**Hand-over after the visit: arm on a floor track for hire**

The customer rents out handling cells to forges, press shops and fabricators, usually for three to eighteen months. He wants a six-axis arm that travels along a floor track, to load several machines in a row. Hirers drive his units hard, and each unit moves to a new hall many times.

- **Load:** 210 kg at the tool flange, gripper included. His grippers fit ISO 9409-1-160-6-M10.
- **Working space:** 6 m of travel, on no more than 9 m of floor length. The wrist centre must reach at least 2.4 m from the arm's upright axis. Machines stand on all sides, so there may be no blind sector.
- **Speed:** 1.2 m/s along the track, 75°/s on the three main axes, 90°/s on the wrist axes.
- **Moving house:** nothing longer than 4.5 m on the lorry. The hirer's 2.5 t fork-lift truck does every lift.
- **Floor:** 200 mm slab of C25/30 concrete, out of level by up to 8 mm over the run. Landlords allow anchor holes but no pits or channels.
- **Abuse:** if control fails, the track and the three main axes must survive running into their ends at full speed.
- **Surroundings:** scale, dust and oil mist, two shifts a day.
- **Service:** his fitter changes a motor on site and references the axes again without a measuring system.
- **Supply:** 400 V three-phase and 6 bar air. The gripper needs three switched air lines. Our usual drives partner supplies the control cabinet, which is outside this job.

He and two sister firms would take 200 units a year. Works cost should stay under €60,000 without the cabinet.

We have our usual machine-building shop: turning, milling, grinding, gear cutting, sawing, sheet work, welding, painting and electronics assembly. Our suppliers cover castings in all common metals, forgings, mouldings, extrusions, hardening, plating and standard drive parts.

The designer's answer:

## What 210 kg at full stretch asks

I take links of 1,250 and 1,100 mm on a shoulder 350 mm out from the upright axis. The wrist centre then reaches 2,700 mm, and the flange is 230 mm further.

- **Shoulder (A2):** the payload asks 210 × 9.81 × 2.58 m = 5.3 kN·m. With the links it is about 11 kN·m.
- **Upright axis (A1):** 11 kN·m plus 7.4 kN of links and payload × 0.35 m gives about 14 kN·m of tipping.
- **Rails:** their centres are 690 mm apart, so 14 kN·m moves about 20 kN from one rail to the other. Each carries only about 11 kN of weight, so the far side lifts. The carriage must hold on from below.

## Choices that shape the machine

| Question | Chosen | Rejected, and why |
|---|---|---|
| Track length | Two 4,000 mm modules | One 8 m frame breaks the 4.5 m limit |
| Guiding | Steel rails with track rollers | Recirculating guides need finely aligned seats across a joint that is remade at every hire, and they dislike scale |
| Shoulder load | Gas-over-oil counterbalance | Without it the motor must hold 11,000 / (235 × 0.85) = 55 N·m, twice that of the common motor |
| Wrist motors | Behind the elbow | At the wrist, 33 kg asks 0.76 kN·m of A2 instead of 0.28, and needs cables through the wrist |
| A1 end stop | Trailing dog between two blocks | A fixed stop with the same pads loses about 100° |

## A track that can be taken apart

Travel, deck, buffers and blocks add up to 6,000 + 1,060 + 300 + 360 = 7,720 mm, which fits two modules. The drive stands on a tail of the deck that passes beside the buffer, so it adds no length.

Each module has two 150 × 200 × 10 mm beams on sleepers 1,000 mm apart. With the arm across the track, a top roller carries about 15 kN. Taken as a simple span, the beam sees 15,000 × 1,000 / 4 / 343,000 = 11 MPa and sags 0.04 mm.

Hollow M36 levelling screws stand round the foot studs. The sleeper can go down 5 mm and up 7 mm. A lock nut draws each thread tight, because the feet see lift as well as weight. Resin anchors go 125 mm into the slab.

Each corner of the carriage has a roller above, beside and below the rail. The lower one has an eccentric stud to take up play.

## Driving seven axes with two motor sizes

Four 5 kW motors (26 N·m at standstill, 70 peak) drive the track and A1 to A3. Three 2.5 kW motors (9 and 28 N·m) drive the wrist. Torques allow about 85% efficiency in the arm; peaks are limited by the drives.

| Axis | Worst load | Ratio | Rated / peak |
|---|---|---|---|
| Track | About 8 kN braking | 10, pinion radius 50 mm | 4.7 / 8 kN |
| A1 | Inertia, 3.7 kJ at speed | 210 | 4.6 / 12 kN·m |
| A2 | About 5 kN·m after balancing, reaching over backward | 235 | 5.2 / 14 kN·m |
| A3 | About 3.9 kN·m | 210 | 4.6 / 12 kN·m |
| A4 | About 0.5 kN·m | 160 | 1.2 / 2.8 kN·m |
| A5 | About 0.5 kN·m | 150 | 1.1 / 2.4 kN·m |
| A6 | Gripper's offset only | 95 | 0.7 / 1.6 kN·m |

The counterbalance has a 60 mm piston and a 40 mm rod. At 230 bar it pulls 1,571 mm² × 23 N/mm² = 36.1 kN. With the arm level its lever is 176 mm, so it bears 6.4 kN·m and leaves 4.6. Reaching over backward, it leaves about 5.

The arm's reducers are bought cycloidal units whose own bearing pairs carry the joints; A5 has a third bearing on its far side. A4 and A5 are rated 1,225 N·m, and 3,060 at start and stop; A6 is rated 784 and 1,960.

## Three shafts through one forearm

Three nested tubes, 53, 38 and 24 mm across, carry the wrist drives forward. They lie 55 mm below the elbow axis, so the elbow's 40 mm input shaft passes 8.5 mm clear of the outer tube. The inner tube turns at 184 / 6 × 95 = 2,913 rpm; a steady bearing near its middle keeps it from whirling.

Mitre gears and spur trains in the fork take two drives out to A5 and A6. Each cross shaft is a bench-built cartridge, with a shim to set its mesh.

## Ends that may be hit

The A1 dog trails 21° each way, which allows ±185°. Each side has 770 cm³ of polyurethane for the 3.7 kJ. Forward, A2 has two buffers in series. The track has one 100 × 150 mm buffer at each end. Its limit cams begin 380 mm before contact, and the braking ramp needs 311 mm.

## Materials and processes at 200 a year

Sand castings suit this number: patterns are affordable and the hollow shapes save welding. Iron serves near the shoulder, where stiffness counts and weight has a short lever; aluminium serves beyond the elbow.

| Pieces | Material | Process and what it asks |
|---|---|---|
| Base, column, upper arm | Ductile iron | Sand-cast, milled; draft, 3 mm stock on most machined faces |
| Forearm, wrist housing, fork, swing housing, fork covers | A356, T6 | Sand-cast, heat-treated, machined |
| Beams, sleepers, rail and rack seats | S355 | Cut, welded; seats milled afterwards, in lengths under 2 m |
| Deck, aprons, legs | S355 | Cut plate, milled; aprons welded on, legs screwed |
| Rails, racks | C45 | Hardened, ground |
| Drive tubes | S355 | Drawn tube, only the ends turned |
| Pinion shafts, idlers, track pinion | 42CrMo4 | Turned, hobbed, hardened; flanks not ground |
| Trunnion, drive and tool flanges, cartridges | C45 | Turned, drilled |
| Box tubes; their floors and lids | Aluminium 6063; 5052 | Sawn; cut from sheet |
| Wipers, glide sheet | Acetal | Cut |

Motors, reducers, mitre gears, bearings, seals, rollers, belts and the counterbalance are bought.

## Cables that survive a full turn

A self-supporting energy chain runs between the beams. On the base, one power plug, one data plug, one air fitting and one earth stud part the arm's lines from the track's. A board there reads the six resolvers, so their 48 cores don't go through the chain; data and valves share ten.

The arm's harness rises through a 100 mm bore in A1. At either end of the range it twists about 210° a metre, and its cables bear 260.

## Building, moving and servicing

Anchors, modules, rails and racks come first, then the carriage rolls on from the end. Base, A1 reducer and column are joined before they go on the deck, because the reducer's output screws enter from below. The wrist is built on a bench and slides in from the front.

Fork-lift pockets on the column lift the arm. Each arm axis has a gauge cartridge whose sprung pin finds a notch in the next link. The carriage has one too, since the limit cams alone are too coarse to reference the track. Its pin finds a notch in a short rail, beside the rollers' path: 5 mm down to the rail and 2.1 mm into the notch take 7.1 of its 8 mm. The short rails stay on their modules, so the notch keeps its place to the rack.

## Check against the brief

- **Payload, 210 kg:** to be tested. Reaching over backward, A2 holds about 5 of its rated 5.2 kN·m, which leaves almost nothing for a load whose centre lies beyond the flange. Each 100 mm beyond it adds 210 × 9.81 × 0.1 = 0.2 kN·m, so the customer must say where that centre lies, and the counterbalance must be worked out for it. The supplier must confirm the A1 to A3 reducer ratings.
- **Tool flange:** met, six M10 threads on a 160 mm circle round a 100 mm pilot bore.
- **Travel, 6 m:** narrowly missed. 6,000 mm is measured from buffer to buffer, with nothing spare for a software limit, and the last 380 mm at each end allow only the braking ramp. The buffer block and cam at the end away from the drive must move outward, where 140 mm of track lies beyond the block. At the drive's end the rack stops 120 mm past the pinion, and the buffer's give needs that.
- **Floor length, 9 m:** met, 8.0 m.
- **Reach, 2.4 m:** met, 2.70 m.
- **No blind sector:** met, ±185°.
- **Speeds:** to be tested. The drives are laid out for 1.5 m/s, at least 84°/s on main axes and 100°/s on wrist axes, but lifting full load at full reach and speed exceeds the continuous 5 kW of A2 and A3. Their mean load over a working cycle has to be worked out before release; if that is too high as well, they need larger motors.
- **Transport length, 4.5 m:** met, 4.0 m. The long rails bridge the module joint, so 64 bolts come out at each move.
- **Lifts, 2.5 t:** missed for the modules, otherwise to be tested. The arm is about 1.4 t and a bare module 0.8 t, but only the arm has fork pockets; modules, deck and long rails (70 × 125 × 4,000 mm of steel, 275 kg each) need slings, and each unit needs a hook that locks on to the forks, which isn't in the model yet. The deck takes eye bolts in its M24 threads for the base. Each long rail has two M10 threads in its top, 600 mm either side of the middle and clear of the rollers; with the slings at 45° their eye bolts bear 2 × 170 = 340 kg. Grease keeps scale out of the threads. The modules' lifting points have to be worked out, about the centre of gravity: rails, rack and trough leave no room to turn an eye bolt, and the aprons pass 6 mm above the beams. Before the arm comes off the deck, its harness must be freed from two holders inside the base.
- **Floor:** met for level, with 12 mm of adjustment against 8, and for anchor holes only. Whether the anchors hold in this slab under an end blow isn't shown; their pull has to be worked out.
- **End blows:** missed for A2 backward, where a full-speed blow at full reach bends the horn and the arm needs an overhaul. The upper arm needs a second buffer lug for that side, like the forward one; buffer and horn have to be worked out together, and some backward swing will be lost. The other ends are to be tested.
- **Dirt and two shifts:** missed so far for rack and rollers, otherwise to be tested. Joints are sealed and the rails have wipers, but rack and rollers run open and still need scrapers designed for them. The life of rollers, gears and reducers at two shifts must be calculated too.
- **Service:** to be tested. Referencing needs only the gauge, on the arm and on the track; taking the wrist off means removing its three motors first.
- **Supply:** 400 V and 6 bar met. The gripper's air is missed so far: three switched lines reach the forearm, but their hose ends at its rear bracket. The run on to the gripper must still be designed.
- **Works cost, €60,000:** not costed; that takes suppliers' prices and our shop's hours, before release. Two motor sizes, rollers, sand castings and unground gear flanks serve it. The last costs backlash: 0.16 mm at the rack and 0.3 mm in the wrist's spur gears.

I haven't yet drawn the second A2 lug, the modules' lifting points, the fork hook, the gripper's air run, the scrapers or the shifted buffer block into the model below. I won't release it without them.

The first castings need X-rays for small voids in the base wall, the forearm's motor pad, the fork and its covers.

design.py (build123d, millimetres) builds the pieces and their assembly, and ends with product, the parts list, where each made piece names the folder of its shop programs. Its other words: bodies: what moves as one, the first standing still; joins: how the copies of a body hold; joints: a tree, each at 0 in the pose drawn; stops: copies that meet at the end of a range; loops: pins that close a linkage; couples: gears, screws, belts and cables; followers: pushed along until they touch; order: each copy with the way it comes from, and how far; show: about six seconds of the product at work; stands: false if it is held, hung or bolted down; mounted: what a wall, door or bench holds; pushed: stays until it is moved on; yearly: how many are made in a year; spec: the ratings, loads, sizes and flows of such a product; drives: what moves each axis; tools: tool points with their payload; harnesses: wires and cables with their ends, holds and runs, cut to length; tolerances: datums, sizes and fits that matter, by piece. Part 1 of 6:

FILE: design.py
"""Six-axis arm for 210 kg on a roller floor track of 6 m stroke."""
import functools
import math
from bisect import bisect
from collections import namedtuple
from itertools import accumulate

from build123d import *


# ---- Axes and pose
SHOULDER_X, SHOULDER_Z, UPPER_ARM, FOREARM, DROP, HAND = 350, 750, 1250, 1100, 55, 230
A1, A2, A3, A4, A5, A6 = -30, -62, 112, 72, -54, 0
STROKE, PAYLOAD = 6000, 210

# ---- Track
TRACK_MID, MODULE = -320, 4000  # two modules
END_T, END_BOLTS = 15, [(y, z) for y in (-140, 140) for z in (95, 160)]
BEAM_L, BEAM_W, BEAM_H, BEAM_WALL, BEAM_R, BEAM_Y, BEAM_Z = MODULE - 2 * END_T, 150, 200, 10, 20, 255, 55
BEAM_TOP = BEAM_Z + BEAM_H
RAIL_W, RAIL_H, RAIL_Y, RAIL_TOP = 70, 125, 310, 390
RAIL_LIFT = (600, 22)  # threads for eye bolts in a long rail's top, from its middle: beside the rollers' path, and across from each other
SEAT_L, SEAT_W, SEAT_H, SEAT_LEDGE, RAIL_BOLT_Z, RAIL_BOLT_PITCH = MODULE / 2 - 2 * END_T, 30, 85, 10, 305, 125  # two seats to a beam
FOOT_PITCH, FOOT_Y, FOOT_STUD = 1000, 440, 20
SLEEPER_W, SLEEPER_L, SLEEPER_T, SLEEPER_TIP, SLEEPER_WAIST = 250, 1000, 30, 170, 150  # widest under the beams
LEVELLER_D, LEVELLER_L, LEVELLER_HEAD = 36, 60, 10  # a hollow screw round each stud; a lock nut draws its thread tight in the sleeper
ANCHOR_L, ANCHOR_W, ANCHOR_T, ANCHOR_OUT, ANCHOR_HOLES = 340, 260, 20, 30, [(x, y) for x in (-140, 140) for y in (-65, 125)]
ANCHOR_ROD, ANCHOR_DEEP = 165, 125  # bonded into a floor of C25/30, 200 thick at least
ANCHOR_UP = ANCHOR_ROD - ANCHOR_DEEP  # the rods are drawn from the floor up
RACK_M, RACK_TEETH, RACK_BAR, RACK_BACK, RACK_LOW, RACK_THIN = 4, 100, 40, 260, 279, 0.04  # the last off its ground teeth
RACK_SCREWS, RACK_SCREW_Y, RACK_SEAT_L, RACK_SEAT_W, RACK_SHOULDER = [(k - 4.5) * RAIL_BOLT_PITCH for k in range(10)], RACK_BACK - 15, 1220, 45, 6
RACK_L, RACK_LINE = math.pi * RACK_M * RACK_TEETH, RACK_BACK - RACK_BAR + RACK_M
RACK_GAP = 0.4  # between lengths: a toothed gauge sets the pitch across each joint
TROUGH_L, TROUGH_W, TROUGH_H, TROUGH_T, TROUGH_SCREW, CHAIN_Y = 1950, 160, 90, 2, Vector(-60, 60), -60
CHAIN_LINKS, CHAIN_PITCH, CHAIN_W, CHAIN_H, CHAIN_START = 41, 95, 90, 68, 30  # 234 of travel are left when a buffer is touched
CHAIN_FOOT, CHAIN_FOOT_W, CHAIN_PIN, CHAIN_BOLT_X, CHAIN_BOLT_Y = 4, 144, 55, 32, 62  # the end brackets, from their cable clamps
CHAIN_BOLTS = [(k * CHAIN_BOLT_X, s * CHAIN_BOLT_Y) for k in range(3) for s in (-1, 1)]  # the first two pass through the clamp
SLEEPER_TOOLING = [CHAIN_Y + s * CHAIN_BOLT_Y for s in (-1, 1)]  # two of their holes go right through the sleeper, for the fixture
CHAIN_X, CHAIN_FIXED, CHAIN_L = 700, TRACK_MID + FOOT_PITCH / 2 - CHAIN_BOLT_X, CHAIN_LINKS * CHAIN_PITCH + 2 * CHAIN_START
BUFFER_D, BUFFER_L, BUFFER_STUD, BUFFER_Z = 100, 150, 35, 325  # for 2 t at 1.5 m/s
BLOCK_L, BLOCK_W, BLOCK_H, BLOCK_HOLES = 180, 110, 120, (40, 70, 100)
TRACK_EARTH, DECK_EARTHS, EARTH_SEAT = (155, 0, BLOCK_H), [(690, -20), (330, -440)], 5
# On a cam the controller allows only the braking ramp, which takes 311 from full speed
CAM_L, CAM_H, CAM_T, CAM_Z, CAM_HOLES, CAM_LEAD = 500, 40, 20, 200, (-150, 150), 380

# ---- Carriage
DECK_Z, DECK_T, DECK_X, DECK_Y, DECK_CORNER, LEG_TOP = 450, 55, 530, 480, 12, 400
DECK_TOP, DECK_LOW = DECK_Z + 3, DECK_Z + 3 - DECK_T  # the plate as rolled; the seats of base, gearbox and legs are faced into it
TAIL_X, TAIL_Y = 760, (-150, 300)
ROLLER_D, ROLLER_W, ROLLER_BORE, ROLLER_X = 72, 29, 30, 450  # NUTR3072 above and beside the rails
STUD_L, STUD_THREAD, COLLAR_D, COLLAR_L, ECCENTRIC = 49.5, 25, 28, 22, 1  # NUKRE72 below them
AXLE_L, AXLE_SCREW_Y, SIDE_PIN_DEEP, ROLLER_SPACER = 200, 440, 50, 20.4
WINDOW_X, WINDOW_Y = 84, (310, 380)
LEG_L, LEG_IN, LEG_BULGE, LEG_LOW, LEG_POCKET, LEG_WALL = 140, 396, 384, 150, 50, 26
LEG_SCREWS = [(x, y) for x in (-55, 55) for y in (418, 460)]
APRON_T, WIPER_T, WIPER_Z = 20, 10, 425
PINION_Z, PINION_W, PINION_HUB, DRIVE_X = 25, 40, 31, 650
PINION_THIN = 0.12  # the round gears keep their hardened flanks, and have the backlash for it: 0.16 here, 0.3 in the wrist
DRIVE_Y = RACK_LINE - RACK_M * PINION_Z / 2
GEARBOX_D, GEARBOX_FLANGE, GEARBOX_W, GEARBOX_T, GEARBOX_BOLTS = 140, 224, 184, 22, [(x, y) for x in (-101, 101) for y in (-70, 70)]
GEARBOX_SHIFT, JACK_BLOCK, JACK_Y, JACK_SCREWS, JACK_Z = 2, (70, 25, 20), DRIVE_Y - 126, (-22, 22), 10  # sets the pinion into mesh
FELT_Z, FELT_W, GREASE_Z = 18, 36, 296  # the oiling pinion's teeth and width, and the height of the legs' nipples
FELT_X = DRIVE_X + RACK_M * (PINION_Z + FELT_Z) / 2
SWITCH_PLATE_X, SWITCH_SCREWS = (-375, 110), (-330, -130, 70)

# ---- Base, from the deck up
BASE_TURN, BASE_R, DRUM_R, CONE_TOP, BASE_TOP, BASE_WALL = -67.5, 480, 411, 110, 260, 12
BASE_BOLT_R, BASE_FOOT, BASE_ROOF, BASE_BOLTS = 450, 35, 23, [22.5 + 45 * k for k in range(8)]
RECESS_X, RECESS_DRAFT = 422, 3
BASE_TOOLING = [(x, y) for x in (-273, 273) for y in (-273, 273)]  # for the fixture, and plugged afterwards
RING_R, RING_W, RING_H, RING_Z = 405, 30, 80, 232
RING_WEEPS = (80, 120)  # they drain the roof outward
PAD_X, BOX_W, BOX_H, BOX_L, BOX_WALL, BOX_Z, LID_T, GASKET_T, GASKET_GAP = 425, 180, 110, 97, 4, 166, 4, 2, 1.6
BOX_SCREWS, FLOOR_SCREWS = ([(x, y) for x in (-79, 79) for y in ys] for ys in ((-44, 44), (0,)))
COVER_R, COVER_T, COVER_Z, COVER_SPAN, COVER_SCREWS = 415.7, 2, (114, 230), 148, (-68, -30, 30, 68)
CABLE_WINDOW, COVER_SPACER, COVER_SEAL, DRUM_DRAFT = (280, 72), 6, (15, 10), 3.5
BOARD_L, BOARD_W, BOARD_T, BOARD_LIFT = 148, 96, 1.6, 8
BOARD_HOLES = [(x, y) for xs, ys in (((-69, 69), (-21, 21)), ((-24.5, 18.5), (-24.5, 43))) for x in xs for y in ys]  # the inner posts stand between the plugs
# A1 goes past a full turn: the column's striker pushes the dog of a trailing ring against one of two blocks on the base
TRAIL_R, TRAIL_W, TRAIL_T, TRAIL_HOOP, ROOF_R = 338, 72, 20, 305, 372
KEEPER_R, KEEPER_ANGLES, KEEPER_H, KEEPER_T = TRAIL_HOOP + 8, (190, 270, 350), TRAIL_T + 1, 2  # wide washers on spacers keep the ring down
A1_END, STRIKER_HALF, DOG_HALF, PAD_ARC = 186, 15, 18, 33  # degrees
STRIKER_W, STRIKER_T, STRIKER_SCREWS, STRIKER_DOWELS, STRIKER_PIN, STRIKER_SUNK = 60, 20, (-22, 0, 22), (-42, 42), 16, 13
DOG_H, TOOTH_W, WING_H, DOG_SCREWS, DOG_SUNK = 55, 60, 37, (75.5, 81, 99, 104.5), 16.5
# Each pair of pads has 770 cm3 for the 3.7 kJ of the loaded arm, and gives 80 at about 95 kN. Inner and outer radius, height
STOP_PAD, STOP_BLOCK, STOP_SCREWS, TRAIL_TRAVEL = (307, 379, 54), (84, 70, 55), (-27, 0, 27), A1_END - 180 + STRIKER_HALF
OIL_COVER_D, OIL_COVER_T, OIL_COVER_PILOT, OIL_COVER_CIRCLE = 500, 12, 3, 474
TUBE_D, TUBE_Z, TUBE_COLLAR, TUBE_SHOULDER, TUBE_JOURNAL, TUBE_SEAL = 110, (112, 396), 116, 381, 109.98, (110, 130, 12)
SEAL_HOUSING_D, SEAL_HOUSING_FLANGE, SEAL_HOUSING_T, SEAL_HOUSING_CIRCLE, SEAL_FLOOR = 156, 196, 8, 176, 26
GLIDE_D, GLIDE_T, GLIDE_CIRCLE = 690, 3, 664  # the sheet under the A1 conduit
STOCK = 3  # left on cast faces that are machined

# ---- Column: x forward, y to the motor's side. Rows: x, lowest, highest, near, far, fullness near and far
A1_FACE, A1_MOTOR_X, A1_MOTOR_Z, FOOT_R, FOOT_LOW = 335, -175, 405, 400, 338
FOOT_TOP = TUBE_Z[1]  # the foot's hub roofs the A1 oil room and the holes of the output screws, outside the shell too
COLUMN_FACE, A2_MOTOR_Y, COLUMN_WALL, HATCH_X = -140, 27, 11, (-330, 70)
COLUMN_ROWS = [(-478, 455, 600, 110, 100, 3, 4), (-462, 410, 632, 170, 140, 3.5, 5), (-410, 378, 662, 205, 158, 4, 6), (-300, 348, 712, 218, 162, 4, 6),
               (-120, 342, 792, 225, 162, 4, 6), (50, 342, 878, 232, 142, 3.8, 6), (190, 345, 972, 242, 132, 3.5, 6), (280, 358, 1000, 248, 130, 3.3, 6),
               (350, 405, 1004, 250, 130, 3.2, 6), (430, 468, 990, 244, 128, 3.1, 6), (500, 535, 954, 222, 126, 3, 5), (555, 598, 898, 176, 120, 2.8, 4),
               (588, 662, 838, 118, 104, 2.5, 3), (602, 722, 778, 46, 46, 2.2, 2.2)]
POCKET_L, POCKET_Z, POCKET_W, POCKET_H, POCKET_WALL, POCKET_BOLTS = 460, 505, 160, 80, 6, (-170, 170)
NEAR_POCKET, FAR_POCKET = Vector(45, 240, POCKET_Z), Vector(-210, -166, POCKET_Z)  # middles of their seats
PIVOT_X, PIVOT_Z, CRANK, PIN_FACE, PIN_D, PIN_DEEP, PIN_COLLAR, EYE_W = -440, 620, 190, -350, 50, 70, 16, 44  # counterbalance
PIN_FLANGE, PIN_FLANGE_T, PIN_CIRCLE, PIN_SUNK = 86, 10, 69, 6.5
PIN_CORE = PIN_D - 2 * STOCK

# ---- Upper arm: x from shoulder to elbow. Rows: x, front edge, back edge, depth
ARM_FACE, ARM_PARTING, HUB_FLOOR, HUB_RIM, SHOULDER_HUB, ELBOW_HUB, ARM_WALL, RIB = -150, -168, -185, -290, 218, 168, 17, 15
ARM_ROWS = [(50, -198, 178, 112), (200, -192, 136, 152), (330, -170, 108, 174), (480, -142, 116, 176), (660, -114, 134, 168), (850, -88, 148, 156),
            (1030, -98, 154, 136), (1210, -144, 152, 112)]
RIBS = [[(180, -70), (305, -22), (400, 6), (570, 68), (820, 82), (1130, 80)], [(190, 62), (400, 6), (580, -48), (820, -22), (1090, -36)],
        [(425, -170), (400, 6), (362, 130)], [(590, -140), (580, -48)], [(570, 68), (560, 140)], [(745, -120), (735, -32)], [(735, 77), (728, 160)],
        [(905, -110), (905, -26)], [(905, 81), (905, 170)]]

# ---- Forearm: x from the elbow to the wrist. Rows as for the column
REAR_X, WEB_X, WEB_T, NOSE_X, NOSE_R, FOREARM_FACE, A3_MOTOR_Y, FOREARM_WALL = -235, -172, 20, 450, 130, -140, 170, 13
FOREARM_ROWS = [(-222, -262, 152, 84, 84, 6, 6), (-150, -280, 154, 108, 108, 5, 5), (-40, -282, 140, 124, 124, 3.8, 3.8), (110, -246, 96, 128, 128, 2.8, 2.8),
                (260, -200, 70, 124, 124, 2.3, 2.3), (380, -174, 60, 116, 116, 2, 2), (436, -168, 58, 113, 113, 2, 2)]
REAR_W, REAR_H, MOTOR_PITCH, SPACER_L, BEAD_X, BEAD_R = 180, 424, 128, 70, 401, 121
PLATE_T, PLATE_H, PLATE_BORE, PLATE_X = 20, 112, 80, 73
PLATE_SCREWS, PLATE_DOWELS = ([(s * PLATE_X, y) for s in (-1, 1) for y in ys] for ys in ((-32, 32), (0,)))
PLATE_SLOT_L, PLATE_SLOT_W = 10, 8.02  # 8 F7, for the second dowel
SLIDE_T, SLIDE_EDGE, SLIDE_SHIFT, SLIDE_JACK = 10, -65, 4, (-56, 7)  # the outer motors' slides, from the motor's axis outward
SLIDE_SCREWS = [(s * PLATE_X, y) for s in (-1, 1) for y in (-36, 44)]
PULLEY_TEETH, PULLEY_R, PULLEY_W, PULLEY_RIM, BELT_W = 32, 40.06, 22, 2, 20  # HTD 8M
GROOVE_DEEP, GROOVE_R, GROOVE_FLARE, GROOVE_TIP = 3.6, 2.63, 7, 1  # ISO 13050 H8M, for 28 to 89 teeth
A4_BELT_X, A5_BELT_X, PULLEY_HUB, HUB_L, SET_SCREW_Z = -208, -233, 22, 14, 7
Tube = namedtuple("Tube", "outside bore start end")
OUTER_TUBE, MIDDLE_TUBE, INNER_TUBE = Tube(53, 42, -193, 635), Tube(38, 27, -238, 745), Tube(24, 15, -263, 770)
STEADY_X, STEADY_GAP, STEADY_PIN, STEADY_SPIGOT = 250, 14, 18, 35  # the inner tube is in two lengths, with a bearing between them
CLAMP_SCREWS = [Vector(-19, 5, z) for z in (-75, -44)]  # of the A6 coupling, from the motor's flange
KEY_HOLE = (REAR_W / 2, -CLAMP_SCREWS[0].X, PLATE_T + SPACER_L + CLAMP_SCREWS[0].Z)  # in the motor plate, for the first of them
WEB_RING, WEB_CIRCLE = (65, 100), 86  # holds the outer tube's bearing in the web
VALVE_PLATE_Y, VALVE_PLATE_T, VALVE_PLATE_SCREWS = 140, 12, [(272, -50), (272, -130), (160, -120)]
TOOL_BOX_AT, VALVES_AT = (168, -12), (188, -235)
HOSE_BRACKET_Y, HOSE_BRACKET_T, HOSE_BRACKET_SCREWS = 94, 12, [(-224, z) for z in (-168, -204, -240)]

# ---- Wrist: x from its centre to the tool
HOUSING_R, HOUSING_L, HOUSING_WALL, HOUSING_FLANGE, HOUSING_CIRCLE, HOUSING_PILOT = 111, 275, 10, 16, 240, 212
BULKHEAD, BULKHEAD_BORE, SEAL_PLATE_T, SEAL_PLATE_CIRCLE = (106, 126), 156, 8, 176  # closes the A4 oil room, from the reducer's output face back
A4_NOSE, A4_BEARING, A4_SOCKET, A4_SET_SCREW = -10, 108, (128, 160), 150  # the A4 input, measured likewise
FORK_X, FORK_SIDE, FORK_GAP, FORK_ROOT, SWING_SIDE, SWING_R, SWING_NOSE_R = -342, 143, 115, -148, 112, 126, 98
FORK_ROWS = [(-345, 111, 111, 2), (-322, 111, 117, 2.1), (-288, 111, 149, 3), (-220, 113, 182, 4), (-110, 120, 206, 6), (0, 126, 210, 6)]  # x, half height, half width, fullness
HUB_D, HUB_T, HUB_PILOT, HUB_CIRCLE, HUB_SCREWS, HUB_SUNK, OUTPUT_SUNK, OUTPUT_PILOT = 190, 12, 150, 170, 20, 8, 13, 60  # drive flange and trunnion
SPUR_M, SPUR_Z, IDLER_Z, SPUR_W, SPUR_Y = 2.5, 24, 64, 14, FORK_SIDE + 4
IDLER_X = -SPUR_M * (SPUR_Z + IDLER_Z) / 2
CROSS_X = 2 * IDLER_X
MITRE_M, LARGE_MITRE, SMALL_MITRE, SHIM_T = 2.5, (32, 12, 38, 58), (20, 10, 20, 36), 0.5  # teeth, face, front and back from the apex
# Each mitre gear comes on its shaft in a cartridge, and a shim sets its mesh. From the apex outward
CARTRIDGE_Z, CARTRIDGE_T, CARTRIDGE_BEARING = (LARGE_MITRE[3], FORK_SIDE - 2), 6, 120
SMALL_CARTRIDGE, LARGE_CARTRIDGE = (56, 88, 76), (85, 110, 98)  # body, flange, screw circle
CARTRIDGE_SEAT, A6_SHIFT = CARTRIDGE_Z[1] - CARTRIDGE_T - SHIM_T, SMALL_MITRE[3] - LARGE_MITRE[3]
# The A5 gear's sleeve runs in the fork's neck, and the A6 gear's spindle in the sleeve. From the apex back
NECK_BEARING, SLEEVE_D, SLEEVE_SOCKET, SLEEVE_END, SLEEVE_KEY, SLEEVE_SEAL = 62, 45, 36, 165, 150, 90
SPINDLE_BEARINGS, SPINDLE_SEAL, SPINDLE_SPIGOT, SPINDLE_PIN, SPINDLE_END = (SMALL_MITRE[3] + SHIM_T, 85), 100, 16, 128, 145
RETAINER_T, RETAINER_SCREWS, OIL_WAYS, TOOL_SUNK = 3, [(0, -38), (0, 38)], 76, 11
LID_LOBES, LID_WALL, LID_SEAT, LID_BOSS_H, LID_GATE = [(0, 114), (IDLER_X, 106), (CROSS_X, 72)], 7, 13, 30, (-52, 100)
LID_SCREWS = [(x, s * y) for x, y in ((95, 44), (14, 104), (-118, 96), (-202, 71), (-274, 31)) for s in (-1, 1)]
TOOL_D, TOOL_CIRCLE, TOOL_PILOT = 200, 160, 100  # ISO 9409-1-160-6-M10

# ---- Bought drives
Motor = namedtuple("Motor", "side length flange circle screw spigot shaft reach key kg")
MAIN_MOTOR, WRIST_MOTOR = Motor(180, 330, 16, 200, 12, 114.3, 35, 60, 10, 28), Motor(120, 220, 11, 130, 8, 110, 24, 58, 8, 11)  # standard servo flanges, 180 and 120
Reducer = namedtuple("Reducer", "flange case output length lip flange_at flange_t circle screw screws out_circle out_screw out_angles through sun pilot ratio kg")
R1 = Reducer(570, 490, 440, 190, 10, 40, 35, 530, 16, 16, 350, 20, (-13, 0, 13), True, 150, 8, 210, 140)
R2 = Reducer(400, 330, 290, 150, 10, 35, 30, 365, 16, 16, 220, 20, (-19, 0, 19), False, 56, 8, 235, 82)
R3 = Reducer(320, 264, 230, 112, 10, 28, 24, 292, 12, 16, 170, 16, (-19, 0, 19), False, 40, 8, 210, 42)
R4 = Reducer(222, 186, 160, 88, 8, 22, 16, 204, 8, 18, 126, 12, (-19, 0, 19), True, 55, 5, 160, 16)  # rated 1225 N m, 3060 at start and stop
R5 = R4._replace(length=80, through=False, sun=20, pilot=4, ratio=150, kg=14)
R6 = Reducer(190, 160, 142, 74, 8, 22, 14, 175, 8, 16, 120, 8, (-24, -8, 8, 24), False, 20, 4, 95, 9.3)  # rated 784 N m, 1960 at start and stop
A6_FACE, INPUT_SCREW_Z = 203, -20
BEARINGS = {"6003": (17, 35, 10, 39), "6004": (20, 42, 12, 69), "6005": (25, 47, 12, 80), "6007": (35, 62, 14, 155), "6015": (75, 115, 20, 640), "6202": (15, 35, 11, 45),
            "6210": (50, 90, 20, 460), "6910": (50, 72, 12, 130), "6912": (60, 85, 13, 200), "6822": (110, 140, 16, 500), "63803": (17, 26, 7, 11),
            "NNF5008": (40, 68, 38, 540)}  # bore, outside, width, grams
BEARING_BUILD = {"6822": ", open", "6007": "-2RS C3, with anti-creep rings in the outer ring", "NNF5008": ""}  # the others are sealed, with C3 clearance for their press fits
CARTRIDGE_SEAL, TRUNNION_SEAL, PLATE_SEAL, NECK_SEALS, INNER_SEAL = (30, 47, 7), (90, 115, 12), (60, 80, 8), ((45, 65, 8), (55, 72, 8)), (25, 35, 7)  # DIN 3760
CIRCLIPS = {35: (33, 1.5), 45: (42.5, 1.75), 50: (47, 2)}  # DIN 471: groove, thickness
JOURNALS = {d: d + (0.011 if d < 18 else 0.014) for d, *_ in BEARINGS.values()}  # m5
SEATS = {size: outside - (0.01 if outside < 50 else 0.02) for size, (_, outside, *_) in BEARINGS.items()}  # K7 for the small ones, in steel; N7 in the castings
FLOATING, SLEEVE_SEAT = {size: BEARINGS[size][1] + 0.03 for size in ("6007", "6912")}, BEARINGS["6202"][1] - 0.01  # G7, in which the outer ring slides; K7
IDLER_SEAT, IDLER_PIN = BEARINGS["6004"][1] - 0.02, BEARINGS["6004"][0] - 0.01  # N7 and h6: the outer ring turns, and the screw clamps the inner
SHRINK, TUBE_SHRINK, PILOT_PLAY = 0.03, 0.08, 0.06  # keyed hubs go on warm; pilots slide in
TUBE_KEY, SHAFT_KEY = (6, 4, 16, 2.5), (5, 5, 14, 3)  # DIN 6885: wide, high, long, depth in the shaft
MITRE_SHRINK, KEY_PAIR = 0.02, (0, 180)  # on a solid shaft a mitre gear has a P6 bore, which alone holds 38 N m, and two keys
PITCH = {3: 0.5, 4: 0.7, 5: 0.8, 6: 1, 8: 1.25, 10: 1.5, 12: 1.75, 16: 2, 20: 2.5, 24: 3, 36: 2}  # the last is fine
CLEAR = {4: 4.5, 5: 5.5, 6: 6.6, 8: 9, 10: 11, 12: 13.5, 16: 17.5, 20: 22, 24: 26}
HEAD = {3: 5.5, 4: 7, 5: 8.5, 6: 10, 8: 13, 10: 16, 12: 18, 16: 24, 20: 30, 24: 36}
WASHER_T = 1.6  # ISO 7089 M6 and M8
X, Y, Z = Vector(1, 0, 0), Vector(0, 1, 0), Vector(0, 0, 1)


# ---- Frames and patterns
def frame(origin, z, x=None):
    z = Vector(z)
    return Plane(origin, x_dir=x or (X if abs(z.X) < 1e-9 else Z.cross(z)), z_dir=z).location


def spot(at, *p):
    return (at * Pos(*p)).position


def way(at, v=Z):
    return spot(at, *v) - at.position


def polar(r, angle, z=0):
    return Vector(r * math.cos(math.radians(angle)), r * math.sin(math.radians(angle)), z)


def circle(d, angles, z=0, at=Location()):
    """Points on a bolt circle: at the given angles, or so many at even steps."""
    angles = [(k + 0.5) * 360 / angles for k in range(angles)] if isinstance(angles, int) else angles
    return [spot(at, *polar(d / 2, a, z)) for a in angles]


def row(length, pitch):
    return [pitch * (k + 0.5) - length / 2 for k in range(round(length / pitch))]


def case_bolts(r, z, at=Location()):
    return circle(r.circle, r.screws, z, at)


def output_bolts(r, z, at=Location()):
    return circle(r.out_circle, [post + a for post in (60, 180, 300) for a in r.out_angles], z, at)


BASE = Pos(0, 0, DECK_Z) * Rot(0, 0, BASE_TURN)
COLUMN = Pos(0, 0, DECK_Z) * Rot(0, 0, 180 + A1)
UPPER = COLUMN * Pos(SHOULDER_X, 0, SHOULDER_Z) * Rot(0, A2, 0)
FORE = UPPER * Pos(UPPER_ARM, 0, 0) * Rot(0, A3, 0)
FORK = FORE * Pos(FOREARM, 0, -DROP) * Rot(A4, 0, 0)
SWING = FORK * Rot(0, A5, 0)
TOOL = SWING * Rot(A6, 0, 0)
# Output faces of the reducers in their links, z into the reducer
AT_R1 = frame((0, 0, A1_FACE), -Z, -X)
AT_HUB = frame((0, ARM_FACE - R2.pilot, 0), Y)
AT_R2, AT_ELBOW_HUB = Pos(SHOULDER_X, 0, SHOULDER_Z) * AT_HUB, Pos(UPPER_ARM, 0, 0) * AT_HUB
AT_R4, AT_R5, AT_R6 = frame((FORK_X + R4.pilot, 0, 0), -X, Y), frame((0, SWING_SIDE, 0), -Y), frame((A6_FACE, 0, 0), -X, Y)
# Motor flanges in their links, z into the motor
AT_M1, AT_M2, AT_M3 = frame((A1_MOTOR_X, 0, A1_MOTOR_Z), Z, Y), frame((SHOULDER_X, A2_MOTOR_Y, SHOULDER_Z), Y, -X), frame((0, A3_MOTOR_Y, 0), Y, -X)
AT_PLATE = frame((REAR_X, 0, -DROP), -X, -Y)
AT_SLIDES = [AT_PLATE * Rot(0, 0, a) * Pos(0, MOTOR_PITCH) for a in (0, 180)]
AT_STRIKER = Rot(0, 0, BASE_TURN) * Pos(0, TRAIL_R, FOOT_LOW)
AT_STOP_BLOCKS = [Rot(0, 0, s * (TRAIL_TRAVEL + DOG_HALF + PAD_ARC)) * Pos(-s * STOP_BLOCK[0] / 2, sum(STOP_PAD[:2]) / 2, BASE_TOP) for s in (-1, 1)]
# The A1 oil runs through a hose to a valve in the back wall of a bolt's recess, at the deck's far edge
ON_DRAIN, DRAIN_Z = Rot(0, 0, BASE_BOLTS[3]) * Pos(0, -45), 46
AT_DRAIN = ON_DRAIN * Pos(RECESS_X, 0, BASE_FOOT + STOCK) * Rot(0, -RECESS_DRAFT, 0) * frame((0, 0, DRAIN_Z), X)
AT_OIL_COVER, AT_DRAIN_ELBOW = AT_R1 * Pos(0, 0, R1.length), ON_DRAIN * frame((200, 0, A1_FACE - R1.length - OIL_COVER_T), -Z)
AT_GLIDE, GLIDE_SCREWS = BASE * Pos(0, 0, DECK_TOP - DECK_Z), circle(GLIDE_CIRCLE, range(0, 360, 60))
# Hose holders: the foot, and the way that the stem points
COLUMN_HOLDERS = [(Vector(-385, 70, 672), polar(1, 112).rotate(Axis.X, 90)), *((polar(FOOT_R, a, 352), polar(1, a)) for a in (130, 85, 40, -5, -50))]
A1_HOLDER, FEED_HOLDER = (Vector(HATCH_X[1], 0, 850), -X), Vector(510, -250, DECK_TOP)
DECK_HOLDER, SIGNAL_HOLDER = spot(AT_GLIDE, 0, 290), spot(AT_GLIDE, *polar(360, 135))
ARM_HOLDERS = [(Vector(470, -344, -14), -Y), (Vector(640, -337.8, 8), -Y)]
FOREARM_HOLDERS = [(Vector(380, 0, 60.5), Z), (Vector(-95, 124, -150), Y)]
PLATE_HOLDER, TOOL_HOLDER, BRACKET_HOLDER = (236, -104), (polar(180, 55).rotate(Axis.X, 90), polar(1, 55).rotate(Axis.X, 90)), (-540, -350)
TOOL_HOSE = [(-20, 0, 245), (-225, 10, 255), (-420, 15, 205), (-540, 20, 105), (-603, 25, -60), (-572, 35, -224)]  # its arch over the wrist motors
EYE_BOLT = (SHOULDER_X - 20, 0, 1004)
# A2 and A3 end on polyurethane caps on cast horns, 1 to 2 degrees past their ranges
HORN_D, HORN_CORE, STOP_D, STOP_L, STOP_FACE, A2_STOP, A3_STOP = 70, 32, 120, 60, -205, (41, 731), (278, 49)
ELBOW_RIB, SIDE_RIB = (-46, 30), (50, 150)  # they brace the A3 horn: the edges of one toward the elbow, width and length of one down the side
HORN_DOME_H, HORN_DOME_R = 46, 30  # the A3 horn's root: cored to the shell's wall, which thickens from there toward the feeder
# Forward, a buffer on a gusseted lug of the upper arm meets the A2 cap: 520 cm3 in all for 2.5 kJ, which give 45 at about 115 kN
A2_HORN, A2_HORN_FACE, HORN_FILLET = (74, 80, 77), -232, 12  # across at tip and root, and length, as cast
LUG_BUFFER, LUG_STUD, LUG_Y, LUG_T, LUG_DRAFT, A2_OVERRUN = 80, 20, -195, 36, 2, 1.5
HORN_AT, LUG_REACH = Vector(A2_STOP[0] - SHOULDER_X, 0, A2_STOP[1] - SHOULDER_Z).rotate(Axis.Y, -A2_OVERRUN), STOP_D / 2 + LUG_BUFFER
LUG_AT = HORN_AT.rotate(Axis.Y, -2 * math.degrees(math.asin(LUG_REACH / 2 / HORN_AT.length)))
ON_LUG = frame(LUG_AT + Y * ARM_PARTING, -Y, LUG_AT - HORN_AT)  # x into the lug, y toward the hub
AT_LUG_BUFFER = ON_LUG * Rot(0, LUG_DRAFT, 0) * frame((0, 0, ARM_PARTING - LUG_Y), -X)
# Mastering: with A2 at -90, A3 at 90 and the others at 0, the sprung pin of each gauge cartridge is pushed into a notch of the next link
LUG_FACES, A1_GAUGE, POST_TOP, POST_SPIGOT = (ARM_PARTING + 14, ARM_PARTING - 32), polar(388, -67.5, 376), 316, 12
A2_GAUGE, A3_NOTCH, A5_GAUGE = polar(228, 204).rotate(Axis.X, 90), Vector(A3_STOP[0], 0, A3_STOP[1]).normalized() * 186, Vector(138, 0, 0)
A3_GAUGE, NOTCH_POST = A3_NOTCH.rotate(Axis.Y, 90), Vector(A1_GAUGE.X, A1_GAUGE.Y, BASE_TOP - 6).rotate(Axis.Z, 180 - BASE_TURN)
BRACKET_T, BRACKET_W, BRACKET_OUT, BRACKET_GAUGE, BRACKET_HOLES = 5, 52, 26, 33, 34.8  # A4 and A6: under two screws of the reducer's case
AT_BRACKETS = {r: Rot(0, 0, a) * frame((r.circle / 2 * math.cos(math.pi / r.screws), 0, r.flange_at), -Z, X) for r, a in ((R4, 100), (R6, 0))}
TRACK_GAUGE, TRACK_NOTCH = Vector(350, RAIL_Y + RAIL_W - 10, DECK_TOP), 530  # the carriage's pin finds its notch in a short rail, with the track at 1800
GAUGES = {"carriage": [(TRACK_GAUGE, Z, DECK_T)], "column": [(A1_GAUGE, Z, 54)], "fork": [(A5_GAUGE - Y * FORK_SIDE, -Y, FORK_SIDE - FORK_GAP)],  # seat, way out, wall
          "upper arm": [(at + Y * LUG_FACES[1], -Y, LUG_FACES[0] - LUG_FACES[1]) for at in (A2_GAUGE, A3_GAUGE + X * UPPER_ARM)]}
# Each oil room beyond A1 has two plugs: it is drained with its link turned so that one is lowest, and filled until the other overflows
OIL_PLUGS = {"column": [(Vector(0, 100, FOOT_TOP), Z, 18), *((Vector(SHOULDER_X, A2_MOTOR_Y, SHOULDER_Z + z), Y, 34) for z in (-118, 118))],
             "forearm": [(out * 179 - Y * 44, out, 62) for out in (polar(1, a).rotate(Axis.X, 90) for a in (36, 110))],
             "housing": [(Vector(0, s * HOUSING_R, HOUSING_L - 59), Y * s, 20) for s in (-1, 1)],
             "fork": [(Vector(CROSS_X - 38, 0, s * 112), Z * s, 18) for s in (-1, 1)], "cover": [(Vector(x, 0, 45), Z, 8) for x in (45, -175)],
             "swing": [(Vector(x, 0, s * r), Z * s, wall) for x, r, wall in ((0, SWING_R, 16), (119, SWING_NOSE_R, 56)) for s in (-1, 1)]}

# ---- Features. Each one that a machine cuts is noted with its piece, for the programs.
CUTS = []


def piece(build):
    @functools.wraps(build)
    def make():
        CUTS.clear()
        part = build()
        make.cuts = list(CUTS)
        return part
    return make


def outline(points):
    """A sketch through corners (x, y), or (x, y, radius) where they are rounded."""
    face = Face(Wire.make_polygon([p[:2] for p in points]))
    for x, y, radius in (p for p in points if len(p) > 2):
        face = face.fillet_2d(radius, [face.vertices().sort_by_distance((x, y, 0))[0]])
    return face


def slate(x0, y0, x1, y1, radius=None):
    return outline([(x, y, radius) if radius else (x, y) for x, y in ((x0, y0), (x1, y0), (x1, y1), (x0, y1))])


def panel(w, h, radius=None):
    return slate(-w / 2, -h / 2, w / 2, h / 2, radius)


def spun(profile, at=Location()):
    return at * Solid.revolve(Plane.XZ * outline(profile), 360, Axis.Z)


def rod(d, z0, z1, at=Location()):
    return at * Solid.make_cylinder(d / 2, z1 - z0, Plane.XY.offset(z0))


def prism(sketch, z0, z1, at=Location()):
    return at * Pos(0, 0, z0) * Solid.extrude(sketch, (0, 0, z1 - z0))


def pad(sketch, z0, z1, at=Location(), mode=Mode.ADD):
    extrude(at * Pos(0, 0, z0) * sketch, z1 - z0, dir=way(at), mode=mode)


def turn(profile, at=Location(), mode=Mode.ADD):
    """Revolves a profile of (radius, z)."""
    revolve(at * (Plane.XZ * outline(profile)), Axis(at.position, way(at)), mode=mode)
    CUTS.append(dict(kind="turn", profile=profile))


def sleeve(bore, outside, z0, z1, edge=0):
    """The profile of a ring, with its edges chamfered."""
    a, b = bore / 2, outside / 2
    if not edge:
        return [(a, z0), (b, z0), (b, z1), (a, z1)]
    return [(a + edge, z0), (b - edge, z0), (b, z0 + edge), (b, z1 - edge), (b - edge, z1), (a + edge, z1), (a, z1 - edge), (a, z0 + edge)]


def remove(*solids):
    add(list(solids), mode=Mode.SUBTRACT)


def face_off(at, out, d, inner=0, stock=STOCK):
    """Faces a round seat that stands free."""
    remove(rod(d, 0, stock + 1, frame(at, out)))
    CUTS.append(dict(kind="face", at=Vector(at), out=out, d=d, inner=inner, stock=stock))


def ring_seat(at, out, inner, d, depth):
    """Faces a ring into a rough plate."""
    remove(spun(sleeve(inner, d, 0, depth), frame(at, out)))
    CUTS.append(dict(kind="face", at=Vector(at), out=out, d=d, inner=inner + 8, stock=depth))


def skim(at, out, along, length, width, stock=STOCK):
    """Faces an oblong seat that stands free."""
    remove(prism(panel(length, width), 0, stock + 1, frame(at, out, along)))
    CUTS.append(dict(kind="skim", at=Vector(at), out=out, along=along, length=length, width=width, stock=stock))


def rebate(corner, side, length, width, depth):
    """A step that is open upward and to one side."""
    remove(prism(panel(width, length), 0, depth, frame(Vector(corner) + side * width / 2, Z, side)))
    CUTS.append(dict(kind="rebate", at=Vector(corner), out=Z, side=side, length=length, width=width, depth=depth))


def bore(at, out, d, depth, cored=0, lead=1, floor=None):
    """A flat-bottomed bore with its lead-in, opened from a cored or cut hole; a cast floor is faced from the diameter floor outward."""
    r = d / 2
    remove(spun([(0, -depth), (r, -depth), *([(r, -lead), (r + lead, 0)] if lead else [(r, 0)]), (0, 0)], frame(at, out)))
    CUTS.append(dict(kind="bore", at=Vector(at), out=out, d=d, depth=depth, cored=cored, lead=lead, floor=floor))


def spigot(at, out, d, depth, outer):
    remove(spun(sleeve(d, outer, -depth, 0), frame(at, out)))
    CUTS.append(dict(kind="spigot", at=Vector(at), out=out, d=d, depth=depth, outer=outer))


def pocket(at, out, along, length, width, radius, depth, rim=None):
    """A pocket or keyway; with rim, only so much stock stands round a cut window."""
    shape = panel(length, width, radius) if 2 * radius < width else lobes([(length / 2 - radius, radius), (radius - length / 2, radius)])
    remove(prism(shape, -depth, 0, frame(at, out, along)))
    CUTS.append(dict(kind="pocket", at=Vector(at), out=out, along=along, length=length, width=width, radius=radius, depth=depth, rim=rim))


def drill(points, out, d, depth, reamed=False):
    remove(*(spun([(0, -depth - 0.3 * d), (d / 2, -depth), (d / 2, 0), (0, 0)], frame(p, out)) for p in points))
    CUTS.append(dict(kind="hole", points=[Vector(p) for p in points], out=out, d=d, depth=depth, reamed=reamed))


def tap(points, out, m, depth, through=False):
    core, deep = m - PITCH[m], depth + (0.5 if through else 3 * PITCH[m])
    remove(*(spun([(0, -deep - 0.3 * core), (core / 2, -deep), (core / 2, -depth), (m / 2, -depth), (m / 2, 0), (0, 0)], frame(p, out)) for p in points))
    CUTS.append(dict(kind="hole", points=[Vector(p) for p in points], out=out, d=core, depth=deep, tap=m, tap_depth=depth, through=through))


def counterbore(points, out, m, sunk, depth):
    remove(*(rod(HEAD[m] + 2, -sunk, 0, frame(p, out)) for p in points))
    CUTS.append(dict(kind="counterbore", points=[Vector(p) for p in points], out=out, d=HEAD[m] + 2, depth=sunk))
    drill([Vector(p) - out * sunk for p in points], out, CLEAR[m], depth - sunk)


def notch(at, out):
    """The cone that a gauge pin finds."""
    drill([Vector(at) + out], out, 6, 1.3)


def fittings(link):
    """The threads for a link's gauge cartridges and oil plugs."""
    for holes, m, most in ((GAUGES, 8, 12), (OIL_PLUGS, 12, 21)):
        for at, out, wall in holes.get(link, []):
            drill([at + out], out, m - PITCH[m], wall + 1)
            tap([at + out], out, m, min(wall + 1, most), through=wall < most)


def circlip_groove(d, z, side=1):
    """DIN 471, from the face at z that the circlip holds."""
    floor, thick = CIRCLIPS[d]
    z0, z1 = sorted((z, z + side * (thick + 0.1)))
    remove(spun(sleeve(floor, d + 1, z0, z1)))
    CUTS.append(dict(kind="groove", d=d, floor=floor, z0=z0, z1=z1))


def keyway(d, width, deep, z0, z1):
    """DIN 6885 keyway through a hub, toward +x."""
    remove(prism(slate(0, -width / 2, d / 2 + deep, width / 2), z0, z1))
    CUTS.append(dict(kind="broach", w=width, to=d / 2 + deep, z0=z0, z1=z1))


def feather(d, width, proud, z0, z1):
    """The key that a bought shaft comes with."""
    pad(slate(0, -width / 2, d / 2 + proud, width / 2), z0, z1)


def teeth(m, z, z0, z1, backlash=0.15):
    """Hobs 20 degree involute teeth into a blank, with a tooth on +x."""
    pitch = m * z / 2
    base, root, tip = pitch * math.cos(math.radians(20)), pitch - 1.25 * m, pitch + 1.1 * m
    roll = lambda r: math.tan(a := math.acos(min(base / r, 1))) - a
    half = lambda r: math.degrees((math.pi * m / 2 + backlash) / (2 * pitch) - roll(pitch) + roll(r))
    start = max(base, root)
    flanks = [[polar(r, side * half(r)) for r in (start + (tip - start) * (k / 5) ** 1.5 for k in range(6))] for side in (-1, 1)]
    feet = [polar(root, side * (half(start) - math.degrees(0.05 * m / root) * (root < base))) for side in (-1, 1)]
    edges = [*(Edge.make_spline(f) for f in flanks), Edge.make_line(*feet), Edge.make_three_point_arc(flanks[0][-1], (tip + 1, 0, 0), flanks[1][-1])]
    edges += [Edge.make_line(foot, f[0]) for foot, f in zip(feet, flanks) if root < base]
    remove(*(prism(Face(Wire(edges)), z0, z1, Rot(0, 0, (k + 0.5) * 360 / z)) for k in range(z)))
    CUTS.append(dict(kind="hob", module=m, teeth=z, z0=z0, z1=z1, backlash=backlash))


def lobes(circles):
    """The outline round circles (x, radius) that lie on the x axis, from right to left."""
    leans = [0, *(math.degrees(math.acos((rb - ra) / (xa - xb))) for (xa, ra), (xb, rb) in zip(circles, circles[1:])), 180]
    on = lambda k, angle: X * circles[k][0] + polar(circles[k][1], angle)
    last = len(circles) - 1
    edges = [Edge.make_three_point_arc(on(0, -leans[1]), on(0, 0), on(0, leans[1])), Edge.make_three_point_arc(on(last, leans[last]), on(last, 180), on(last, -leans[last]))]
    for s in (1, -1):
        edges += [Edge.make_line(on(k, s * leans[k + 1]), on(k + 1, s * leans[k + 1])) for k in range(last)]
        edges += [Edge.make_three_point_arc(*(on(k, s * a) for a in (leans[k], (leans[k] + leans[k + 1]) / 2, leans[k + 1]))) for k in range(1, last)]
    return Face(Wire(edges))


def boss(d, z0, z1, at):
    """A cast boss, d across at its top z1, with 3 degrees of draft."""
    return spun([(0, z0), (d / 2 + (z1 - z0) * math.tan(math.radians(3)), z0), (d / 2, z1), (0, z1)], at)


def horn(at):
    """The frame of a stop's horn, z toward its tip."""
    return frame((at[0], 0, at[1]), -Y)


def horn_seat(at):
    spigot(spot(horn(at), 0, 0, -STOP_FACE), -Y, HORN_D, STOP_L, HORN_D + 12)


# ---- Sculpted castings: lofts along x, parted where y = mid
def section(x, low, high, near, far, n_near, n_far, mid):
    z, half, edges = (low + high) / 2, (high - low) / 2, []
    for deep, power in ((near, n_near), (-far, n_far)):
        lean = min(math.tan(math.radians(2)) * abs(deep), 0.6 * half)
        turns = [k * math.pi / 400 for k in range(401)]
        rise = [abs(math.sin(t)) ** (2 / power) if 0 < k < 400 else 0 for k, t in enumerate(turns)]
        fine = [Vector(x, mid + deep * r, z + (half - lean * r) * math.copysign(abs(math.cos(t)) ** (2 / power), math.cos(t))) for t, r in zip(turns, rise)]
        run = [0, *accumulate((b - a).length for a, b in zip(fine, fine[1:]))]
        spots = [(bisect(run, s := run[-1] * k / 12) - 1, s) for k in range(1, 12)]
        points = [fine[0], *(fine[i] + (fine[i + 1] - fine[i]) * ((s - run[i]) / (run[i + 1] - run[i])) for i, s in spots), fine[-1]]
        ways = [Vector(0, s * deep, -lean).normalized() * (run[-1] / 12) for s in (1, -1)]
        edges.append(Edge.make_spline(points, ways, parameters=list(range(13)), scale=False))
    return Wire(edges)


def even(rows, count):
    """Rows at even steps, on curves that pass through the given ones without overshoot."""
    steps = [math.hypot(b[0] - a[0], max(abs(v - u) for u, v in zip(a[1:5], b[1:5]))) for a, b in zip(rows, rows[1:])]
    rates = [[(v - u) / h for u, v in zip(a, b)] for a, b, h in zip(rows, rows[1:], steps)]
    slopes = [rates[0], *([2 * p * q / (p + q) if p * q > 0 else 0 for p, q in zip(a, b)] for a, b in zip(rates, rates[1:])), rates[-1]]
    for i in range(count):
        s, k = i * sum(steps) / (count - 1), 0
        while k < len(steps) - 1 and s > steps[k]:
            s, k = s - steps[k], k + 1
        t, h = s / steps[k], steps[k]
        yield [(1 + 2 * t) * (1 - t) ** 2 * a + t * (1 - t) ** 2 * h * p + t * t * (3 - 2 * t) * b + t * t * (t - 1) * h * q
               for a, b, p, q in zip(rows[k], rows[k + 1], slopes[k], slopes[k + 1])]


def inset(rows, wall):
    near = [(rows[max(k - 1, 0)], rows[min(k + 1, len(rows) - 1)]) for k in range(len(rows))]
    return [(r[0], *(r[i] + wall * math.hypot(1, (b[i] - a[i]) / (b[0] - a[0])) * (1 if i == 1 else -1) for i in range(1, 5)), *r[5:]) for r, (a, b) in zip(rows, near)]


def body(rows, wall=0, mid=0):
    """A smooth solid through the rows; with wall, the room inside it."""
    return Solid.make_loft([section(*r, mid) for r in even(inset(rows, wall), 28)])


def staved(rows, wall):
    """The same room from a core box of flat staves"""
    normals, hoops = [polar(1, side + a) for side in (0, 180) for a in (4, 16, 34, 54, 71, 83, 90, 97, 109, 126, 146, 164, 176)], []
    for x, low, high, near, far, n_near, n_far in even(inset(rows, wall), 13):
        reach = lambda n, deep, power: (abs(n.X * (high - low) / 2) ** (m := power / (power - 1)) + abs(n.Y * deep) ** m) ** (1 / m)
        staves = [(n, reach(n, near, n_near) if n.Y > 0 else reach(n, far, n_far)) for n in normals]
        hoops.append([Vector(x, (a.X * q - b.X * p) / a.cross(b).Z, (low + high) / 2 + (b.Y * p - a.Y * q) / a.cross(b).Z) for (a, p), (b, q) in zip(staves, staves[1:] + staves[:1])])
    sides = [[a[k - 1], a[k], b[k], b[k - 1]] for a, b in zip(hoops, hoops[1:]) for k in range(len(normals))]
    return Solid(Shell([Face(Wire.make_polygon(corners)) for corners in (hoops[0], *sides, hoops[-1])]))

# ---- Base
@functools.cache
def base_skin():
    with BuildPart() as p:
        turn([(0, -STOCK), (BASE_R, -STOCK), (BASE_R - 1, 38, 14), (428, CONE_TOP - 2, 8), (DRUM_R, CONE_TOP), (DRUM_R - DRUM_DRAFT, BASE_TOP - 6), (ROOF_R + 4, BASE_TOP - 6),
              (ROOF_R, BASE_TOP + STOCK), (0, BASE_TOP + STOCK)])
        recess = Solid.extrude_taper(Pos(0, 0, BASE_FOOT + STOCK) * slate(RECESS_X, -76, 520, 76, 18), (0, 0, 80), -RECESS_DRAFT)
        remove(*(Rot(0, 0, a) * recess for a in BASE_BOLTS))
        for side in (X, -X):
            pad(panel(BOX_W + 12, BOX_H + 16, 8), DRUM_R - 22, PAD_X, frame((0, 0, BOX_Z - 2), side))
    return p.part


@functools.cache
def base_room():
    inside = DRUM_R - BASE_WALL
    with BuildPart() as p:
        turn([(0, -20), (424, -20), (424, 16), (466, 16, 5), (466, 34, 8), (422, CONE_TOP - 14, 8), (inside, CONE_TOP - 8, 8), (inside - 3, BASE_TOP - BASE_ROOF, 12), (305, BASE_TOP - BASE_ROOF),
              (290, BASE_TOP - 42), (R1.case / 2 - STOCK, BASE_TOP - 42), (R1.case / 2 - STOCK, BASE_TOP + 20), (0, BASE_TOP + 20)])
        remove(*(prism(slate(410, -90, 520, 90, 30), -30, CONE_TOP, Rot(0, 0, a)) for a in BASE_BOLTS))
        pad(panel(136, 76, 16), -PAD_X - 20, PAD_X + 20, frame((0, 0, BOX_Z), X))
        pad(panel(*CABLE_WINDOW, 20), -DRUM_R - 20, DRUM_R + 20, frame((0, 0, sum(COVER_Z) / 2), Y))
    return p.part


def base_dowels(z):
    return [spot(Rot(0, 0, a), BASE_BOLT_R, 50, z) for a in BASE_BOLTS[1::4]]


@piece
def make_base():
    skin, room = base_skin(), base_room()
    with BuildPart() as p:
        add(skin)
        remove(room)
        face_off((0, 0, 0), -Z, 2 * BASE_R + 2, 810)
        face_off((0, 0, BASE_TOP), Z, 2 * ROOF_R + 8, R1.case - 10)
        bore((0, 0, BASE_TOP), Z, R1.case, 43, R1.case - 2 * STOCK)
        spigot((0, 0, BASE_TOP - 5), Z, 2 * RING_R - 0.4, BASE_TOP - 5 - RING_Z, 2 * DRUM_R)
        for at in circle(2 * BASE_BOLT_R, BASE_BOLTS, BASE_FOOT + STOCK + 1):
            bore(at, Z, 44, STOCK + 1, lead=0)
        drill(circle(2 * BASE_BOLT_R, BASE_BOLTS, BASE_FOOT), Z, CLEAR[24], BASE_FOOT)
        drill([(x, y, BASE_TOP - 6) for x, y in BASE_TOOLING], Z, 8, BASE_ROOF - 2)
        for at in AT_STOP_BLOCKS:
            drill([spot(at, x, 0, 0) for x in STOP_SCREWS], Z, CLEAR[16], BASE_ROOF)
        tap(circle(2 * KEEPER_R, KEEPER_ANGLES, BASE_TOP), Z, 8, 14.5)
        drill([NOTCH_POST], Z, POST_SPIGOT, 14, reamed=True)
        drill(base_dowels(0), -Z, 20, BASE_FOOT + STOCK + 1, reamed=True)
        tap(case_bolts(R1, R1.flange_at + R1.flange_t, AT_R1), Z, R1.screw, 28)
        for side in (X, -X):
            tap([spot(frame((0, 0, BOX_Z), side), x, y, PAD_X) for x, y in BOX_SCREWS + FLOOR_SCREWS], side, 6, 14)
        tap([AT_DRAIN.position], way(AT_DRAIN), 16, 11, through=True)
        for a in (side + a for side in (90, 270) for a in COVER_SCREWS):
            tap([polar(DRUM_R, a, sum(COVER_Z) / 2)], polar(1, a), 6, BASE_WALL + 3, through=True)
    return p.part


# ---- Column
ON_A2 = frame((SHOULDER_X, 0, SHOULDER_Z), Y)
ON_PIVOT = frame((PIVOT_X, 0, PIVOT_Z), -Y)
FEED_PAD = (-225, -161.8, 458)  # the wall is thick here, so that a riser feeds the foot
COLUMN_LOW, COLUMN_DRAINS, COLUMN_TOOLING = A1_FACE - R1.pilot, [(x, y) for x in (-190, 0, 190) for y in (-290, 290)], [(20, POCKET_Z), (110, POCKET_Z)]
SKIRT_HOLES, SKIRT_FLAT_R = [(x, 330) for x in (-300, -280, -260, 260, 280, 300)], 6  # for the fixture; each starts on a cast flat


@functools.cache
def column_skin():
    with BuildPart() as p:
        add(body(COLUMN_ROWS))
        turn([(0, COLUMN_LOW - STOCK), (236, COLUMN_LOW - STOCK), (246, FOOT_LOW), (FOOT_R - 22, FOOT_LOW), (FOOT_R - 18, 322), (FOOT_R, 322), (FOOT_R, 372), (FOOT_R - 4, 376), (FOOT_R - 24, 376),
              (FOOT_R - 36, 354), (270, 356), (178, FOOT_TOP), (0, FOOT_TOP)])
        turn([(0, COLUMN_FACE - STOCK), (236, COLUMN_FACE - STOCK, 10), (240, -20), (0, -20)], ON_A2)
        add(boss(124, 0, STOCK - PIN_FACE, ON_PIVOT))
        turn([(0, 0), (62 + (STOCK - PIN_FACE) * math.tan(math.radians(3)), 0), (76, -60, 50), (0, -70)], ON_PIVOT)
        tip, root, length = A2_HORN
        foot = -A2_HORN_FACE - length - HORN_FILLET
        turn([(0, 110), (STOP_D / 2, 110), (STOP_D / 2 - 2, foot), (root / 2, foot + 1, HORN_FILLET), (tip / 2, -A2_HORN_FACE), (0, -A2_HORN_FACE)], horn(A2_STOP))
        add([boss(52, -50, STOCK, frame(seat + X * x, out)) for seat, out in ((NEAR_POCKET, Y), (FAR_POCKET, -Y)) for x in POCKET_BOLTS])
        remove(spun([(0, A2_MOTOR_Y + STOCK), (134, A2_MOTOR_Y + STOCK), (138, A2_MOTOR_Y - 3), (160, A2_MOTOR_Y - 3, 10), (176, 300), (0, 300)], ON_A2))
        flat = lobes([(SKIRT_FLAT_R * 2, SKIRT_FLAT_R + 1), (0, SKIRT_FLAT_R)])
        remove(*(prism(flat, math.sqrt(FOOT_R ** 2 - (abs(x) + SKIRT_FLAT_R - 0.5) ** 2), FOOT_R, frame((x, 0, z), out, -Z)) for x, z in SKIRT_HOLES for out in (Y, -Y)))
    return p.part


@functools.cache
def column_room():
    seat = ARM_FACE - R2.pilot + R2.flange_at + R2.flange_t
    with BuildPart() as p:
        add(staved(COLUMN_ROWS[1:-2], COLUMN_WALL))
        turn([(0, -50), (59, -43, 34), (61, 16), (51, -PIN_FACE - PIN_DEEP - 20), (40, -PIN_FACE - PIN_DEEP - 8), (PIN_CORE / 2, -PIN_FACE - PIN_DEEP - 8), (PIN_CORE / 2, 20 - PIN_FACE), (0, 20 - PIN_FACE)], ON_PIVOT)
        remove(spun([(0, -200), (224, -200), (224, seat + 12), (204, seat + 44), (184, seat + 50), (176, A2_MOTOR_Y), (192, 300), (0, 300)], ON_A2))
        remove(spun([(0, 300), (FOOT_R + 14, 300), (FOOT_R + 14, 358), (226, 358), (204, 380), (170, 384), (160, FOOT_TOP), (0, FOOT_TOP)]))
        remove(prism(slate(FEED_PAD[0] - 45, -153, FEED_PAD[0] + 45, -102), 382, 500), prism(slate(FEED_PAD[0] - 44, -128, FEED_PAD[0] + 44, -90), 360, 402))
        pad(slate(HATCH_X[0], -124, HATCH_X[1], 124, 40), 470, 1000)
        remove(prism(panel(196, 196, 24), -40, STOCK, AT_M1), prism(lobes([(70, 22), (0, 16)]), -34, 0, frame(*A1_HOLDER, Z)), rod(44, -44, 0, Pos(EYE_BOLT)))
        remove(*(rod(50, -44, 60, frame(seat + X * x, out)) for seat, out in ((NEAR_POCKET, Y), (FAR_POCKET, -Y)) for x in POCKET_BOLTS))
        remove(prism(lobes([(110, 60), (0, 60)]), 108, 200, horn(A2_STOP)))
        add(rod(HORN_CORE, 100, 10 - A2_HORN_FACE, horn(A2_STOP)))
        add(rod(84, 140, 240, frame((SHOULDER_X, 112, SHOULDER_Z - 20), -X)))
        turn([(0, 310), (148, 310), (146, 377), (143, 380), (52, 380), (52, 420), (0, 420)])
        add(rod(80, 310, 420, Pos(A1_MOTOR_X, 0)))
    return p.part


def reducer_core(r, at, face):
    """The cored pocket for a reducer that is screwed in from its output side."""
    seat, floor = r.flange_at + r.flange_t - STOCK, r.length
    return spun([(0, face - 20), (r.flange / 2, face - 20), (r.flange / 2 - 1.5, seat), (r.case / 2 - STOCK, seat), (r.case / 2 - STOCK - 2, floor), (0, floor)], at)


def reducer_seat(r, at, face, middle=0):
    """Machines that pocket: recess, spigot bore and ring of threads."""
    seat, out = r.flange_at + r.flange_t, -way(at)
    if face < seat:
        bore(spot(at, 0, 0, face), out, r.flange + 6, seat - face, r.flange - 4, floor=r.case - 12)
    bore(spot(at, 0, 0, seat), out, r.case, r.length + STOCK - seat, r.case - 11, floor=middle)
    tap(case_bolts(r, seat, at), out, r.screw, max(2 * r.screw, 22))


@piece
def make_column():
    skin, room, face = column_skin(), column_room(), COLUMN_FACE - ARM_FACE + R2.pilot
    with BuildPart() as p:
        add(skin)
        remove(reducer_core(R2, AT_R2, face), rod(MAIN_MOTOR.spigot - 2 * STOCK, -20, 50, ON_A2))
        face_off((0, 0, COLUMN_LOW), -Z, 484, 280)
        bore((0, 0, COLUMN_LOW), -Z, R1.output, R1.pilot, 290)
        bore((0, 0, TUBE_SHOULDER - 1), -Z, TUBE_COLLAR + 2, 1, 104, lead=0)
        bore((0, 0, TUBE_SHOULDER), -Z, TUBE_D, 16, 104)
        tap([spot(AT_STRIKER, x, 0, -1) for x in STRIKER_SCREWS], -Z, 12, 19, through=True)
        drill([spot(AT_STRIKER, x, 0, -1) for x in STRIKER_DOWELS], -Z, STRIKER_PIN, 20, reamed=True)
        tap(output_bolts(R1, 0, AT_R1), -Z, R1.out_screw, 32)
        face_off((SHOULDER_X, COLUMN_FACE, SHOULDER_Z), -Y, 476, R2.flange - 10)
        reducer_seat(R2, AT_R2, face, 100)
        face_off(AT_M2.position, Y, 274, 100)
        skim(AT_M1.position, Z, X, 198, 198)
        for at, deep, cored in ((AT_M1, 8, 78), (AT_M2, 8, 106)):
            bore(at.position, way(at), MAIN_MOTOR.spigot, deep, cored)
            tap(circle(MAIN_MOTOR.circle, 4, 0, at), way(at), MAIN_MOTOR.screw, 22)
        face_off((PIVOT_X, PIN_FACE, PIVOT_Z), -Y, 130)
        bore((PIVOT_X, PIN_FACE, PIVOT_Z), -Y, PIN_D, PIN_DEEP + 1, PIN_CORE)
        tap(circle(PIN_CIRCLE, 4, -PIN_FACE, ON_PIVOT), -Y, 6, 14)
        skim(NEAR_POCKET + X * 70, Y, X, POCKET_L + 140, POCKET_H, 8)
        for x in POCKET_BOLTS:
            face_off(FAR_POCKET + X * x, -Y, 58)
        for seat, out in ((NEAR_POCKET, Y), (FAR_POCKET, -Y)):
            tap([seat + X * x for x in POCKET_BOLTS], out, 16, 27)
        for at, out in (*COLUMN_HOLDERS, A1_HOLDER):
            tap([at + out * 2], out, 12, 24)
        tap([Vector(EYE_BOLT) + Z * 2], Z, 24, 46, through=True)
        notch(A2_GAUGE.rotate(Axis.Y, -90) + (SHOULDER_X, COLUMN_FACE, SHOULDER_Z), -Y)
        fittings("column")
        drill([(x, y, 358) for x, y in COLUMN_DRAINS], Z, 8, 22)
        for out, y in ((Y, 240), (-Y, -165)):  # tooling holes
            drill([(x, y, z) for x, z in COLUMN_TOOLING], out, 8, 50)
            drill([Vector(x, 0, z) + out * (math.sqrt(FOOT_R ** 2 - x * x) + 6) for x, z in SKIRT_HOLES], out, 8, 50)
        remove(room)
    return p.part


# ---- Upper arm
ARM_HUBS = [(0, SHOULDER_HUB, R2, AT_HUB), (UPPER_ARM, ELBOW_HUB, R3, AT_ELBOW_HUB)]
